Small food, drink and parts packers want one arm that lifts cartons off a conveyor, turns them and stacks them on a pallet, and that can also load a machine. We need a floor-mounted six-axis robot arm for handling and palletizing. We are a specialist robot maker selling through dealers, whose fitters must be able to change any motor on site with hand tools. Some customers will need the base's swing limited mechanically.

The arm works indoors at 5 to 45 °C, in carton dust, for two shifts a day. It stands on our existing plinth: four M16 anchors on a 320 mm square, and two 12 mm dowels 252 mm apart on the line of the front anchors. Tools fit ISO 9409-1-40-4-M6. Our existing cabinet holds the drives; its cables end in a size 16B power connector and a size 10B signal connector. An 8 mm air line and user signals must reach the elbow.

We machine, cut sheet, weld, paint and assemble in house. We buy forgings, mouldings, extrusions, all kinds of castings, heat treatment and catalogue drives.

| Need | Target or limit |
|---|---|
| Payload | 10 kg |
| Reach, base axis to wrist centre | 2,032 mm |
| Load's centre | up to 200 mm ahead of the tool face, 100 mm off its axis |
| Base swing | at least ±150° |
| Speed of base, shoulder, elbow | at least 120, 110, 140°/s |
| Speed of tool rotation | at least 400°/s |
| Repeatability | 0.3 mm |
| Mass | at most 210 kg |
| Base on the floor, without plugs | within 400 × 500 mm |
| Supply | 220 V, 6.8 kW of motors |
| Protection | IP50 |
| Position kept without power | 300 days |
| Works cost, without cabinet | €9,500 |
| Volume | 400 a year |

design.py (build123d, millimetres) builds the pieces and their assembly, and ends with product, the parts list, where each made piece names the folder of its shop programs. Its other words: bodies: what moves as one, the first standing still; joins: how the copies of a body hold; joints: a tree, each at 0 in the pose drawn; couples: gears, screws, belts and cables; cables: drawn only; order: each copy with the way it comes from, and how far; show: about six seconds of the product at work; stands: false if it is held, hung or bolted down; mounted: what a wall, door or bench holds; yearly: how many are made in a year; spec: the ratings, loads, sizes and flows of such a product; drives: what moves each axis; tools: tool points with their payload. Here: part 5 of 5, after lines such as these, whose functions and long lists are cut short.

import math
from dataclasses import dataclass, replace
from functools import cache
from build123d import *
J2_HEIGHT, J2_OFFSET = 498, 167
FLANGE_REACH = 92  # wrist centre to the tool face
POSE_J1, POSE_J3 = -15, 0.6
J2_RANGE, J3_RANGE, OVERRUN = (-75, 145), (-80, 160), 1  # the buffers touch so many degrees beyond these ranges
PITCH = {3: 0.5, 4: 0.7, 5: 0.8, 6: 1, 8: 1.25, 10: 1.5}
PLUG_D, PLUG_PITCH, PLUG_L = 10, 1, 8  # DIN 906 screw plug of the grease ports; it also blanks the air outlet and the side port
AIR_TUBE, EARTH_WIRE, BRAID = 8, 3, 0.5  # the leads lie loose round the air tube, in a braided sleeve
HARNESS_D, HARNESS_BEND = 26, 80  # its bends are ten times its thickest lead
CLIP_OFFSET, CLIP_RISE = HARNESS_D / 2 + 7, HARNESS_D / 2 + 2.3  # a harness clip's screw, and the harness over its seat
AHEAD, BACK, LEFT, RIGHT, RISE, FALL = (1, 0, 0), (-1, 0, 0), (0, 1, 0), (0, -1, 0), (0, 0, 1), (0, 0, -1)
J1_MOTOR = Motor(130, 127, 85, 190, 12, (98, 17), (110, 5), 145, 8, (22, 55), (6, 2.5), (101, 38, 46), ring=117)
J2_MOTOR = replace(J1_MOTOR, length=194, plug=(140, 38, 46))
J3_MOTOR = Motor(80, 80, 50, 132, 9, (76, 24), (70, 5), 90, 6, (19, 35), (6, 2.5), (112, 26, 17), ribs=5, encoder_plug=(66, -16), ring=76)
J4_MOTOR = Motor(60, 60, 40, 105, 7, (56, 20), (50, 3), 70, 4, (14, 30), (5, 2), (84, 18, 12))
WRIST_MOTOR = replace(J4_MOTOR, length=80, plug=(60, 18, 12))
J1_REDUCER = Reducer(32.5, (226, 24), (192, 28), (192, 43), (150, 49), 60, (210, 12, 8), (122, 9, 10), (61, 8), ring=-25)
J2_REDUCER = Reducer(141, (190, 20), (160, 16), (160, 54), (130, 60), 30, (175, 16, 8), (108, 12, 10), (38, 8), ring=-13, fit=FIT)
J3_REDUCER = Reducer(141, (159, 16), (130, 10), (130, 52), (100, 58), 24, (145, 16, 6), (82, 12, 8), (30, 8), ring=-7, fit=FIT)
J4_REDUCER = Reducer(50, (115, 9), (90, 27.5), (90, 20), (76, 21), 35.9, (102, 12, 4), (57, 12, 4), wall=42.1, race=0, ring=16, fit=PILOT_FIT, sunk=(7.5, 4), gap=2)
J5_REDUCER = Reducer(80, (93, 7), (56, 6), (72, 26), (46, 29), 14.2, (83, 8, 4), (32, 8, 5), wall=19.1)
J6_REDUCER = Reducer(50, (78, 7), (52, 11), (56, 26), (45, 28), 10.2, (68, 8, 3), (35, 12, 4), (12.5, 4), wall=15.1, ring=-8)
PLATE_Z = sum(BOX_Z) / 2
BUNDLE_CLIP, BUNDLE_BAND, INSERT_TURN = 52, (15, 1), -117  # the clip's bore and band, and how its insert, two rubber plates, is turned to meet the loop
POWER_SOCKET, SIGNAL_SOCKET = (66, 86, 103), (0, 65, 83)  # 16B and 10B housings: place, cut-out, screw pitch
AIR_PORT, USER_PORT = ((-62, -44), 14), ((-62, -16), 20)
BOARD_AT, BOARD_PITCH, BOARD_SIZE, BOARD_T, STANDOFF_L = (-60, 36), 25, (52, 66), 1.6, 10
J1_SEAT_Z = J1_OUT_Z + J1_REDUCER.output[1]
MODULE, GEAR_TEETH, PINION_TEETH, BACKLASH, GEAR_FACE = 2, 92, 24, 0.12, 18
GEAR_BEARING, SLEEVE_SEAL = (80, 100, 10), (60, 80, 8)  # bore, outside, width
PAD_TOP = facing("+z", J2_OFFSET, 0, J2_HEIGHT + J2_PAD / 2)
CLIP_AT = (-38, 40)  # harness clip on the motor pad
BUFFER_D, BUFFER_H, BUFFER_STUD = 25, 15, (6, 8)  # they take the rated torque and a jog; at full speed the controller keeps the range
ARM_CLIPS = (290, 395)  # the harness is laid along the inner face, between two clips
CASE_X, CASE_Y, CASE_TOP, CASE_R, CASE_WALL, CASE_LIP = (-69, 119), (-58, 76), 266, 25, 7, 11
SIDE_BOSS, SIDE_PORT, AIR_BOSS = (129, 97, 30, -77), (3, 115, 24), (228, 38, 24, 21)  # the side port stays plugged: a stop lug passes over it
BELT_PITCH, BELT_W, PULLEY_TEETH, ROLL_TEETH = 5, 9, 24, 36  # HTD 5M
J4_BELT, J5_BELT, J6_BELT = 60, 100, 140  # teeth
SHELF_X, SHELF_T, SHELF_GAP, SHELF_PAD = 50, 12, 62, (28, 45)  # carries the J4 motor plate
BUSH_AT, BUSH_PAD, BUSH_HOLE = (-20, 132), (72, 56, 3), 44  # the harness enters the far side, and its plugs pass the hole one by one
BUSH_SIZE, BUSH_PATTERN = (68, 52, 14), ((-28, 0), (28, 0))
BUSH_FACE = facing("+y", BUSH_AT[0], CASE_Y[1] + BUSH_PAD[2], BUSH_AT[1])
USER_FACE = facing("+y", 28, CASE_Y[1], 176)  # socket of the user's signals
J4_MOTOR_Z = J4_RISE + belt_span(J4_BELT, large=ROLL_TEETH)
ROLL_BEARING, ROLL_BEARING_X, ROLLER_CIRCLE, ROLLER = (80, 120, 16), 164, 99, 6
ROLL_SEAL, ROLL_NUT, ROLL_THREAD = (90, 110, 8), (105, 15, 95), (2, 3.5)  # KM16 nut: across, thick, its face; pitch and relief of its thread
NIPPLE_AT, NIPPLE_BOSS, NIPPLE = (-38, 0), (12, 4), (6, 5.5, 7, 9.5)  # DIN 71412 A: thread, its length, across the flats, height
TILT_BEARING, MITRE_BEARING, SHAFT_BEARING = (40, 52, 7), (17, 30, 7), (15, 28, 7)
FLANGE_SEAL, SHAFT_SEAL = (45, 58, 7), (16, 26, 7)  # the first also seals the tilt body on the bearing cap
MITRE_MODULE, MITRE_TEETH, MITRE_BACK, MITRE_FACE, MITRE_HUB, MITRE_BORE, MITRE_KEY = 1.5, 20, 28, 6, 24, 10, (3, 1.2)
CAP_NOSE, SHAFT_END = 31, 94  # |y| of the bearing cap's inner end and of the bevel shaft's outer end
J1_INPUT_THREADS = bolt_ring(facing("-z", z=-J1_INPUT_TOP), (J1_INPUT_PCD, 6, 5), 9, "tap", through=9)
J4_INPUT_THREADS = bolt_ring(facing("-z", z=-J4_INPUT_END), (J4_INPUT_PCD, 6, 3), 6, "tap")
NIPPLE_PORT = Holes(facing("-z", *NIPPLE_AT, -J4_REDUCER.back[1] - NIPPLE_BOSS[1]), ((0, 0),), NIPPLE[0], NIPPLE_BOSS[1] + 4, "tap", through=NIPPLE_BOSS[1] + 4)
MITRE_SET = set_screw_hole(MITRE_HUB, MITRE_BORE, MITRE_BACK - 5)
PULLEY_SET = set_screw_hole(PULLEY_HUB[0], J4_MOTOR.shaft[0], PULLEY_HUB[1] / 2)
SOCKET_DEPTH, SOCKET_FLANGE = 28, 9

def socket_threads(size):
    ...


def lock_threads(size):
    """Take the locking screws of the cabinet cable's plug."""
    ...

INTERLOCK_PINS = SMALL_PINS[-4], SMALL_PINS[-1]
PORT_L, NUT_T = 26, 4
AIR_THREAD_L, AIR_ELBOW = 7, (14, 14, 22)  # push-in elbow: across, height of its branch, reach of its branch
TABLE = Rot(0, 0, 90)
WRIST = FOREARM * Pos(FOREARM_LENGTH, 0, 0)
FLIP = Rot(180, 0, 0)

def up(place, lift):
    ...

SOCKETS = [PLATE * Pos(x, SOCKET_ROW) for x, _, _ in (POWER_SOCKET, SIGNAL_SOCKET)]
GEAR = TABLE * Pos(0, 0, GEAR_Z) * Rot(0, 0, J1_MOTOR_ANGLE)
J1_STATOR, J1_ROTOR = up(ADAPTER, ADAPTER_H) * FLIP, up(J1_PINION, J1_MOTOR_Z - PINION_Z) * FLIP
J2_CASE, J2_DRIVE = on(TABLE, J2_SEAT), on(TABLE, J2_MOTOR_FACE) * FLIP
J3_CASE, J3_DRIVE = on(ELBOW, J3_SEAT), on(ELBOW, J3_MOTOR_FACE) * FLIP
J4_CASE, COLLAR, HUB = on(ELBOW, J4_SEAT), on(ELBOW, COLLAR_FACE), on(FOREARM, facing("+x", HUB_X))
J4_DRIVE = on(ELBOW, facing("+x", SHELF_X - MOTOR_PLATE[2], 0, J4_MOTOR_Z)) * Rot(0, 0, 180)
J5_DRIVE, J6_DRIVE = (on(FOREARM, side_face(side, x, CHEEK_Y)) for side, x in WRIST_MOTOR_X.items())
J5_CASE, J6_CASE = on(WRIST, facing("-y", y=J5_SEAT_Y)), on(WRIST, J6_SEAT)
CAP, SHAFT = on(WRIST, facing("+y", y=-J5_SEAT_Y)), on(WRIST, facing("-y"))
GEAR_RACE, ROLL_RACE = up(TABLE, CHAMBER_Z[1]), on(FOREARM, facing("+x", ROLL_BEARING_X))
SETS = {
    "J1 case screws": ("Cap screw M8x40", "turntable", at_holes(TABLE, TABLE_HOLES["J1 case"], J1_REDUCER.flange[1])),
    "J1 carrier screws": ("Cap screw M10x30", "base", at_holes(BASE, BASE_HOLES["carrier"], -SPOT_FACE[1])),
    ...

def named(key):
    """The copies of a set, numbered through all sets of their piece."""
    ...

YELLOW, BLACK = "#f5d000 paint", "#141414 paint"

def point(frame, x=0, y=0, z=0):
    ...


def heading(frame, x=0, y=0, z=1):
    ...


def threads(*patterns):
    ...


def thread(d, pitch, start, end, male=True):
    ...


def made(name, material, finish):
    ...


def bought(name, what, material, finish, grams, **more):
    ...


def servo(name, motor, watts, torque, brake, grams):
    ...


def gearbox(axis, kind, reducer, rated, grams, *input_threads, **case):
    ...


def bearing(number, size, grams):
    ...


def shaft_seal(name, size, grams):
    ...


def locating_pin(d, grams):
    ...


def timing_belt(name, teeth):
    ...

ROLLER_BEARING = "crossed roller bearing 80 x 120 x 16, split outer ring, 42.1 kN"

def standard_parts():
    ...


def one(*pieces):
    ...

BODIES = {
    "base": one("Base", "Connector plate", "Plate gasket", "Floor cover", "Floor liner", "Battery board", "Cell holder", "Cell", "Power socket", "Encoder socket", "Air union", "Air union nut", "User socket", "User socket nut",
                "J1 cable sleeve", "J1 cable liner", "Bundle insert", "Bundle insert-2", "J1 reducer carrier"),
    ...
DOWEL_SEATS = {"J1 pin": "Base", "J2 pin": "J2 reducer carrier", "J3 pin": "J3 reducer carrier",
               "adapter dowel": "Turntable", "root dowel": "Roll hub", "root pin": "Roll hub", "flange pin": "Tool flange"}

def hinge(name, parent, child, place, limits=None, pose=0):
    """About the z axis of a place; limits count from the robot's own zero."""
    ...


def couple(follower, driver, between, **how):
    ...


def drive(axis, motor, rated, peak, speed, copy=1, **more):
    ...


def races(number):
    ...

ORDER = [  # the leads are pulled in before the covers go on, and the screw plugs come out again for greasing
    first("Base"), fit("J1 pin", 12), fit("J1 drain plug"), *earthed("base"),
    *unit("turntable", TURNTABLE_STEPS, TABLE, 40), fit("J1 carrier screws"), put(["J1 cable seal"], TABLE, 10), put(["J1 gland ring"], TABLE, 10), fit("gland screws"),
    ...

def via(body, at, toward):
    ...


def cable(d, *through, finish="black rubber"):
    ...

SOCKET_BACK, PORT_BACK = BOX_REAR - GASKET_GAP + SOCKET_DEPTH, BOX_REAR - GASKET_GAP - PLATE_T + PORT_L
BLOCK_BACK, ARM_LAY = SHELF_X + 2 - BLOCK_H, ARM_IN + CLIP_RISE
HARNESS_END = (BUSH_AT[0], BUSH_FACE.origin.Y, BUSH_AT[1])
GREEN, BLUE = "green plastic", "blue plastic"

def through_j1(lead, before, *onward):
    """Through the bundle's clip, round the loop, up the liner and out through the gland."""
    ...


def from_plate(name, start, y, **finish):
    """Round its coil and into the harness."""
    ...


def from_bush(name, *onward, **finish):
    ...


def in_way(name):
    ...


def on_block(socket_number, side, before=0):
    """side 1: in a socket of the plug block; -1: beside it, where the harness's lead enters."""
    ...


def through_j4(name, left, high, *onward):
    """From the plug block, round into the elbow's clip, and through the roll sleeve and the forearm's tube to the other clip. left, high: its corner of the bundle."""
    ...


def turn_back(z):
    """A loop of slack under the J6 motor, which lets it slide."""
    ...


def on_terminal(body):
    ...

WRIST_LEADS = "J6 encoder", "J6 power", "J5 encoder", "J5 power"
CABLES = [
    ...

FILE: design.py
    through_j1(4, [],  # the harness: J3 to J6, earth, user signals and air
               via("turntable", (2, 15, 477), (2, 1, 8)), *(via("turntable", (J2_OFFSET + CLIP_AT[0] + edge, CLIP_AT[1], PAD_TOP.origin.Z + CLIP_RISE), AHEAD) for edge in (-6, 6)),
               via("upper arm", (105, 75, 85), (6, 0, 1)), via("upper arm", (185, -5, 150), (-1, -6, 4)), via("upper arm", (90, -80, 190), (-6, -1, 0)),  # a loop of 600 for the whole range of J2
               via("upper arm", (0, ARM_LAY, ARM_CLIPS[0] - 6), RISE), via("upper arm", (0, ARM_LAY, ARM_CLIPS[1] + 6), RISE),
               via("upper arm", (0, ARM_LAY + HARNESS_BEND, ARM_CLIPS[1] + 6 + HARNESS_BEND), LEFT),  # one of 790 for that of J3, outside all that the elbow sweeps
               via("upper arm", (0, 110, ARM_CLIPS[1] + 6 + HARNESS_BEND), LEFT), via("upper arm", (-5, 210, 600), RISE), via("elbow", (BUSH_AT[0], 200, 35), RISE),
               via("elbow", (BUSH_AT[0], BUSH_FACE.origin.Y + BUSH_SIZE[2], BUSH_AT[1]), RIGHT), via("elbow", HARNESS_END, RIGHT)),
    *(from_plate(f"{axis} power", (SOCKET_BACK, 54 + 8 * k, 100), 34 + 8 * k) for k, axis in enumerate(("J3", "J4", "J5", "J6"))),
    *(from_plate(f"{axis} encoder", (SOCKET_BACK, 8 * k - 12, 100), 8 * k - 38) for k, axis in enumerate(("J3", "J4", "J5", "J6"))),
    from_plate("user", (PORT_BACK, USER_PORT[0][0], PLATE_Z - USER_PORT[0][1]), -50),
    from_plate("air", (PORT_BACK, AIR_PORT[0][0], PLATE_Z - AIR_PORT[0][1]), -62, finish=BLUE),
    from_plate("earth", (SOCKET_BACK, 52, 108), 12, finish=GREEN),
    cable(EARTH_WIRE, via("base", (SOCKET_BACK, 78, 128), AHEAD), via("base", (-140, 70, 60), AHEAD), via("base", (-100, 70, 150), RISE), on_terminal("base"), finish=GREEN),
    cable(EARTH_WIRE, via("upper arm", (2 - HARNESS_D / 2, ARM_LAY, ARM_CLIPS[0] + 6), RISE), on_terminal("upper arm"), finish=GREEN),
    cable(2, *(["base", point(SOCKETS[0], *at, -SOCKET_DEPTH - out), heading(SOCKETS[0], *way)] for at, out, way in (  # the interlock's bridge
        (INTERLOCK_PINS[0], 0, FALL), ((0, INTERLOCK_PINS[0][1]), 9, AHEAD), (INTERLOCK_PINS[1], 0, RISE))), finish=BLUE),
    cable(3, via("base", (-206, -42, 44), AHEAD), via("base", (-184, -27, 54), (0, 3, 2)), via("base", (SOCKET_BACK, -12, 64), BACK), finish="red plastic"),  # encoder back-up
    from_bush("J3 power", in_way("J3 power"), via("elbow", (-49, 109, 0), LEFT)),
    from_bush("J3 encoder", in_way("J3 encoder"), via("elbow", (-42, 84, 48), LEFT), via("elbow", (-58, 154, -9), FALL)),
    from_bush("J4 power", via("elbow", (-38, 37, J4_MOTOR_Z - 9), RISE)),
    from_bush("J4 encoder", via("elbow", (-69, 35, J4_MOTOR_Z - 7), RISE)),
    *(from_bush(name, via("elbow", on_block(k, -1, 11), AHEAD), via("elbow", on_block(k, -1), AHEAD)) for k, name in enumerate(WRIST_LEADS)),
    from_bush("user", via("elbow", (3, 24, 158), (3, 0, 2)), via("elbow", (USER_FACE.origin.X, CASE_Y[1] - PORT_L, USER_FACE.origin.Z), LEFT)),
    from_bush("air", via("elbow", (-12, 44, 180), RISE), via("elbow", (SHELF_X - 10, 55, 244), AHEAD),  # over the shelf and clear of the belt
              via("elbow", (SHELF_X + 15, 55, 244), AHEAD), via("elbow", (CASE_X[1] - CASE_WALL - AIR_ELBOW[1], AIR_ELBOW[2], AIR_BOSS[0]), RIGHT), finish=BLUE),
    through_j4("J5 power", -1, -1, via("forearm", (780, -4, -42), AHEAD), via("forearm", (822, -2, -40), AHEAD), via("forearm", (851, -2, -9), RISE)),
    through_j4("J5 encoder", -1, 1, via("forearm", (780, -18, -40), (2, -1, 0)), via("forearm", (822, -30, -40), AHEAD), via("forearm", (852, -32, -7), RISE)),
    through_j4("J6 power", 1, -1, *turn_back(-50), via("forearm", (751, 2, -9), RISE)),
    through_j4("J6 encoder", 1, 1, *turn_back(-42), via("forearm", (752, 32, -7), RISE)),
]

product = {
    "name": "Six-axis handling and palletizing robot arm, 10 kg, 2032 mm",
    "yearly": 400,
    "pieces": {
        **made("Base", "ductile iron", BLACK),
        **made("Connector plate", "mild steel S235", BLACK),
        **made("Floor cover", "mild steel S235", BLACK),
        **made("Floor liner", "acetal (POM)", "white plastic"),
        **made("Battery board", "FR4", "green plastic"),
        **made("J1 cable sleeve", "steel C45", "bright steel"),
        **made("J1 cable liner", "acetal (POM)", "white plastic"),
        **made("Turntable", "ductile iron", YELLOW),
        **made("J1 gland ring", "mild steel S235", YELLOW),
        **made("J1 motor adapter", "aluminium 6061-T6", BLACK),
        **made("Centre gear", "case-hardening steel 16MnCr5", "grey steel"),
        **made("J1 pinion", "case-hardening steel 16MnCr5", "grey steel"),
        **made("Pinion washer", "mild steel S235", "blackened steel"),
        **made("Upper arm", "aluminium A356", YELLOW),
        **made("J2 hub cover", "mild steel S235", YELLOW),
        **made("J3 hub cover", "mild steel S235", YELLOW),
        **made("Elbow housing", "aluminium A356", YELLOW),
        **made("Elbow cover", "aluminium A356", YELLOW),
        **made("Motor plate", "mild steel S235", "zinc steel"),
        **made("Roll pulley", "aluminium 6061-T6", "aluminium"),
        **made("Roll collar", "aluminium 6061-T6", YELLOW),
        **made("Roll cap", "steel C45", YELLOW),
        **made("Roll hub", "steel C45", YELLOW),
        **made("Roll sleeve", "acetal (POM)", "white plastic"),
        **made("Forearm", "aluminium A356", YELLOW),
        **made("Wrist cover", "aluminium A356", YELLOW),
        **made("Tilt body", "aluminium A356", YELLOW),
        **made("Bearing cap", "steel C45", "blackened steel"),
        **made("Bevel shaft", "steel C45", "bright steel"),
        **made("Nose cap", "aluminium 6061-T6", YELLOW),
        **made("Tool flange", "steel C45", "blackened steel"),
        **made("Plate gasket", "rubber NBR", "black rubber"),
        **made("Elbow gasket", "rubber NBR", "black rubber"),
        **made("Wrist gasket", "rubber NBR", "black rubber"),
        **made("J1 cable seal", "rubber NBR", "black rubber"),
        **made("Bundle insert", "rubber NBR", "black rubber"),
        **made("Elbow cable seal", "rubber NBR", "black rubber"),
        **servo("J1", J1_MOTOR, 2000, 6.4, 16, 8500),
        **servo("J2", J2_MOTOR, 3000, 9.5, 16, 10500),
        **servo("J3", J3_MOTOR, 1000, 3.2, 4, 3500),
        **servo("J4", J4_MOTOR, 400, 1.27, 1.3, 1700),
        **servo("Wrist", WRIST_MOTOR, 200, 0.64, 1.3, 1300),
        **gearbox("J1", "hollow cycloidal reducer 50C", J1_REDUCER, 490, (6200, 7600, 1000), J1_INPUT_THREADS),
        **gearbox("J2", "cycloidal reducer 100N", J2_REDUCER, 1000, (6000, 7300, 600)),
        **gearbox("J3", "cycloidal reducer 42N", J3_REDUCER, 412, (2900, 3100, 300)),
        **gearbox("J4", "hollow strain wave reducer size 25", J4_REDUCER, 39, (900, 950, 200), J4_INPUT_THREADS, threads=threads(NIPPLE_PORT)),
        **gearbox("J5", "strain wave reducer size 20, shaft input", J5_REDUCER, 34, (750, 330, 60)),
        **gearbox("J6", "strain wave reducer size 17, shaft input", J6_REDUCER, 16, (350, 370, 35)),
        **bearing(6816, GEAR_BEARING, 150),
        **bearing(6808, TILT_BEARING, 33),
        **{piece: {"bought": f"BEARING {number}"} for number in (6902, 6903) for piece in races(number)},
        **bought("Roll bearing inner ring", ROLLER_BEARING, "bearing steel", "ground steel", 298),
        **bought("Roll bearing outer ring", ROLLER_BEARING, "bearing steel", "ground steel", 402),
        **bought("Roll nut", "slotted locknut KM16, M80 x 2", "steel C45", "blackened steel", 400, threads=thread(ROLL_BEARING[0], ROLL_THREAD[0], 0, ROLL_NUT[1], male=False)),
        **shaft_seal("Sleeve seal", SLEEVE_SEAL, 39),
        **shaft_seal("Roll seal", ROLL_SEAL, 55),
        **shaft_seal("Flange seal", FLANGE_SEAL, 16),
        **shaft_seal("Tilt seal", FLANGE_SEAL, 16),
        **shaft_seal("Shaft seal", SHAFT_SEAL, 4),
        **timing_belt("J4 belt", J4_BELT),
        **timing_belt("J5 belt", J5_BELT),
        **timing_belt("J6 belt", J6_BELT),
        **bought("Pulley", f"timing pulley HTD 5M, {PULLEY_TEETH} teeth, 9 mm belt, two flanges, bore 14, keyway", "aluminium", "aluminium", 48, threads=threads(PULLEY_SET)),
        **bought("Driven pulley", f"timing pulley HTD 5M, {PULLEY_TEETH} teeth, 9 mm belt, no flanges, bore 14, keyway", "aluminium", "aluminium", 42, threads=threads(PULLEY_SET)),
        **bought("Mitre gear", f"mitre gear module {MITRE_MODULE}, {MITRE_TEETH} teeth, hardened, bore 10, keyway", "alloy steel", "grey steel", 50, threads=threads(MITRE_SET)),
        **bought("Mitre key", "parallel key DIN 6885 A 3 x 3 x 10", "steel C45", "bright steel", 0.7),
        **bought("Mitre shim", "shim ring 10 x 16 x 1, steel, DIN 988", "steel strip, cold rolled", "bright steel", 1),
        **bought("Pulley key", "parallel key DIN 6885 A 5 x 5 x 16", "steel C45", "bright steel", 3),
        **bought("Circlip", "shaft circlip DIN 471 15 x 1, groove 14.3 x 1.1", "spring steel", "blackened spring steel", 0.7),
        **bought("Buffer", "polyurethane buffer 25 x 15, 90 Shore A, with stud M6", "TPU", "black rubber", 16, threads=thread(BUFFER_STUD[0], PITCH[BUFFER_STUD[0]], 0, -BUFFER_STUD[1])),
        **bought("Grease plug", "screw plug DIN906 M10x1, steel, hexagon socket 5", "mild steel S235", YELLOW, 3.9, threads=thread(PLUG_D, PLUG_PITCH, 0, -PLUG_L)),
        **bought("Grease nipple", "grease nipple DIN 71412 A M6x1, with ball check", "zinc steel", "zinc steel", 2.5, threads=thread(NIPPLE[0], PITCH[NIPPLE[0]], 0, -NIPPLE[1])),
        **bought("Harness bush", f"split cable gland with flange and strain relief, for a {HARNESS_D} mm bundle", "PA6", "black plastic", 45),
        **bought("Harness clip", f"rubber-lined harness clamp for a {HARNESS_D} mm bundle, one M5 screw", "zinc steel", "black rubber", 14),
        **bought("Bundle clip", f"rubber-lined harness clamp for a {BUNDLE_CLIP} mm bundle, band {BUNDLE_BAND[0]} wide, one M6 screw", "zinc steel", "black rubber", 36),
        **bought("Lead clip", "rubber-lined harness clamp for a 14 mm bundle, one M5 screw", "zinc steel", "black rubber", 9),
        **bought("Sealing washer M5", "bonded seal M5, 5.7 x 9 x 1, steel ring with a nitrile lip", "zinc steel", "zinc steel", 0.3),
        **bought("Plug block", "connector frame with four keyed M12 sockets: two of 5 poles and earth, 630 V 8 A, two of 8 poles, 30 V 2 A", "PA6", "grey plastic", 75),
        **bought("Power socket", "modular rectangular inlet size 16B, keyed, screw-locked, four male modules of 3 pins 690 V 40 A and 4 pins 690 V 10 A, with earthed strain-relief frame",
                 "aluminium and PC", "#1c1c1c plastic", 230, threads=threads(socket_threads(POWER_SOCKET), lock_threads(POWER_SOCKET))),
        **bought("Encoder socket", "rectangular socket size 10B, keyed, screw-locked, 42 poles, 50 V 5 A, with strain-relief frame",
                 "aluminium and PC", "#1c1c1c plastic", 150, threads=threads(socket_threads(SIGNAL_SOCKET), lock_threads(SIGNAL_SOCKET))),
        **bought("Air union", "push-in bulkhead union M14x1, 8 mm tube, 10 bar", "brass", "#1c1c1c plastic", 22, threads=thread(AIR_PORT[1], 1, 0, -PORT_L)),
        **bought("Air union nut", "panel nut M14x1", "brass", "nickel", 4, threads=thread(AIR_PORT[1], 1, 0, NUT_T, male=False)),
        **bought("Air elbow", "push-in swivel elbow, taper thread M10x1, 8 mm tube, 10 bar", "brass", "nickel", 20, threads=thread(PLUG_D, PLUG_PITCH, 0, -AIR_THREAD_L)),
        **bought("User socket", "circular panel socket M20x1, keyed, 12 poles, 24 V 3 A", "zinc", "#1c1c1c plastic", 28, threads=thread(USER_PORT[1], 1, 0, -PORT_L)),
        **bought("User socket nut", "panel nut M20x1", "brass", "nickel", 6, threads=thread(USER_PORT[1], 1, 0, NUT_T, male=False)),
        **bought("Standoff", "hexagon spacer M3 x 10, tapped through, brass", "brass", "brass", 1.8, threads=thread(3, PITCH[3], 0, STANDOFF_L, male=False)),
        **bought("Cell holder", "board holder for one AA cell", "PA6", "black plastic", 6),
        **bought("Cell", "lithium cell ER14505, 3.6 V 2700 mAh", "steel", "purple plastic", 19),
        **bought("Earth terminal", "crimp ring terminal M5, 1.5-2.5 mm2", "copper, tinned", "tin", 0.9),
        **locating_pin(4, 0.9),
        **locating_pin(6, 2.8),
        **locating_pin(8, 4.9),
        **standard_parts(),
    },
    "bodies": {body: pieces + [copy for key in SETS if SETS[key][1] == body for copy in named(key)] for body, pieces in BODIES.items()},
    # Bearing rings, dowels and pins have the light, tapped-in fits of their standards, and lie between shoulders or in blind holes
    "joins": [[*one(a, b), how] for a, b, how in (
        ("Sleeve seal", "Turntable", "press"), ("Roll seal", "Roll cap", "press"), ("Flange seal", "Nose cap", "press"), ("Tilt seal", "Tilt body", "press"), ("Shaft seal", "Bearing cap", "press"),
        ("Bearing 6816 inner ring", "Centre gear", "press"), ("Bearing 6808 outer ring", "Tilt body", "press"),
        ("Bearing 6902 inner ring", "Bevel shaft", "press"), ("Bearing 6903 inner ring", "Bevel shaft", "press"),
        ("J1 cable seal", "Turntable", "press"), ("Elbow cable seal", "Elbow housing", "press"),
        ("Bundle insert", "Bundle clip", "clamp"), ("Bundle insert-2", "Bundle clip", "clamp"),
        *((pin, seat, "press") for key, seat in DOWEL_SEATS.items() for pin in named(key)),
        ("Circlip", "Bevel shaft", "snap"), ("Cell holder", "Battery board", "solder"), ("Cell", "Cell holder", "snap"))],
    "joints": [
        hinge("J1", "base", "turntable", up(TABLE, J1_SEAT_Z), (-170, 170), POSE_J1),
        hinge("J2", "turntable", "upper arm", J2_CASE * FLIP, J2_RANGE),
        hinge("J3", "upper arm", "elbow", J3_CASE, J3_RANGE, POSE_J3),
        hinge("J4", "elbow", "forearm", up(ROLL_RACE, ROLL_BEARING[2] / 2), (-180, 180)),
        hinge("J5", "forearm", "tilt body", SHAFT, (-130, 130)),
        hinge("J6", "tilt body", "flange", J6_CASE, (-360, 360)),
        hinge("J1 input", "turntable", "J1 input", GEAR),
        hinge("J1 rotor", "turntable", "J1 rotor", J1_STATOR * FLIP),
        hinge("J2 rotor", "turntable", "J2 rotor", J2_DRIVE * FLIP),
        hinge("J3 rotor", "elbow", "J3 rotor", J3_DRIVE),
        hinge("J4 input", "elbow", "J4 input", J4_CASE),
        hinge("J4 rotor", "elbow", "J4 rotor", J4_DRIVE),
        hinge("J5 input", "forearm", "J5 input", J5_CASE),
        hinge("J5 rotor", "forearm", "J5 rotor", J5_DRIVE * FLIP),
        hinge("J6 input", "tilt body", "J6 input", J6_CASE),
        hinge("J6 shaft", "tilt body", "J6 shaft", up(SHAFT, CAP_NOSE)),  # it runs in the forearm's bearing cap, and is counted from the tilt body, as the mitre gears count it
        hinge("J6 rotor", "forearm", "J6 rotor", J6_DRIVE),
    ],
    "couples": [
        couple("J1 input", "J1", ("J1 reducer input", "J1 reducer carrier"), ratio=-J1_REDUCER.ratio, unit=True),
        couple("J1 rotor", "J1 input", ("J1 pinion", "Centre gear"), ratio=-GEAR_TEETH / PINION_TEETH),
        couple("J2 rotor", "J2", ("J2 reducer input", "J2 reducer carrier"), ratio=J2_REDUCER.ratio, unit=True),
        couple("J3 rotor", "J3", ("J3 reducer input", "J3 reducer carrier"), ratio=-J3_REDUCER.ratio, unit=True),
        couple("J4 input", "J4", ("J4 reducer input", "J4 reducer output"), ratio=-J4_REDUCER.ratio, unit=True),
        couple("J4 rotor", "J4 input", ("Pulley", "Roll pulley"), belt="J4 belt-1"),
        couple("J5 input", "J5", ("J5 reducer input", "J5 reducer output"), ratio=-J5_REDUCER.ratio, unit=True),
        couple("J5 rotor", "J5 input", ("Pulley-2", "Driven pulley"), belt="J5 belt-1"),
        couple("J6 input", "J6", ("J6 reducer input", "J6 reducer output"), ratio=-J6_REDUCER.ratio, unit=True),
        couple("J6 shaft", "J6 input", ("Mitre gear", "Mitre gear-2"), ratio=-1),
        couple("J6 rotor", "J6 shaft", ("Pulley-3", "Driven pulley-2"), belt="J6 belt-1"),  # the controller also turns this rotor by the angle of J5, to keep the flange still
    ],
    # Each rating is the lower of the reducer's and of motor times ratio, at 80 % through a cycloidal and 70 % through a strain wave stage.
    # J1's main bearing takes 1764 N m of tilting moment in service and twice that in a stop; at rest it has 925 with the load at full reach.
    # Weight, J2's acceleration and J1's centrifugal force add up. So with the arm stretched the controller holds J2 to 6.3 rad/s2 while J1 runs at up to
    # 60 degrees a second, and from there along a straight line to 3.3 at 144: 1755 N m in the worst pose. An emergency stop brakes J2 at 15 rad/s2: 3275 N m.
    "drives": [
        drive("J1", "J1", 490, 1225, 144),
        drive("J2", "J2", 1000, 2500, 127),
        drive("J3", "J3", 360, 1020, 165),
        drive("J4", "J4", 39, 98, 300),
        drive("J5", "Wrist", 34, 74, 324),
        drive("J6", "Wrist", 16, 34, 500, copy=2, **{"with": "J5"}),
    ],
    "tools": [{"on": "Tool flange-1", "at": point(WRIST, FLANGE_REACH), "payload_kg": 10}],
    # Rails, all from the cabinet, which holds the drives and the two-channel stop circuit; a stop takes the drives' torque away and drops the brake rail.
    #   Motor phases, 220 V three-phase, one drive each, by the power socket's pins; the cabinet's cable ends in the female plug:
    #     J1 10 A (30 A peak): one 40 A contact a phase, and cores of 4 mm2; J2 14 A (42 A): two 40 A contacts a phase, and cores of 6 mm2;
    #     J3 5 A (15 A): one 40 A contact a phase, 1.5 mm2; J4 2.8 A (8.4 A), J5 and J6 1.6 A (4.8 A) each: one 10 A contact a phase, 0.75 and 0.5 mm2.
    #     J3 to J6 each have a lead of their own in the harness; those of J5 and J6 part at the plug block.
    #   Brakes, 24 V, 3.2 A in all: an output and a 10 A contact each for J1, J2 and J3, one for J4 to J6 together, and one return; two cores in each motor's power lead.
    #   Interlock, 24 V: the first and last of the last four 10 A pins are short, and bridged. They lie in the stop circuit, so the drives are cut before a power pin parts.
    #   Encoders, 5 V, 0.9 A in all, one serial input each, by the encoder socket: a shielded lead to each motor.
    #   Encoder back-up, 3.6 V, 0.3 mA, from the cell on the battery board to the encoder socket. The cell lasts 9000 hours with the cabinet off,
    #     and is changed with it off: a supercapacitor holds the rail for a quarter of an hour.
    #   User signals, 24 V, 2 A, and air, 7 bar: from the plate through the harness, to the socket on the elbow and the plugged outlet over the forearm.
    #   Protective earth: from the power socket's frame, which earths the plate, to a screw of its own on a bare, faced boss of the base and of the upper arm,
    #     and in each power lead to the motors' links.
    "cables": CABLES,
    "order": ORDER,
    "show": [
        {"move": {"J1": -45, "J2": 38, "J3": 8, "J5": -60}, "seconds": 1.2},
        {"move": {"J2": 54, "J3": 8, "J5": -44}, "seconds": 0.6},
        {"move": {"J2": 20, "J3": 5, "J5": -75}, "seconds": 0.7},
        {"move": {"J1": 130, "J6": 180}, "seconds": 1.5},
        {"move": {"J2": 50, "J3": -5, "J5": -35, "J6": 90}, "seconds": 0.8},
        {"move": {"J1": 60, "J2": 5, "J3": 15, "J4": 120, "J5": 50, "J6": -90}, "seconds": 1.1},
        {"move": {"J1": 0, "J2": 0, "J3": 0, "J4": 0, "J5": 0, "J6": 0}, "seconds": 0.9},
    ],
    "stands": False,
    "mounted": ["Base-1"],
    "spec": {
        "grams": 180000,
        "volts": 220,
        "watts": 6800,
        "ip": 50,
        "loads": [{"on": "Tool flange-1", "newtons": 100, "way": [0, 0, -1], "at": point(WRIST, FLANGE_REACH)}],
        "mates": [["Tool flange-1", "PCD 40"], ["Base-1", "holes 320"]],
    },
}
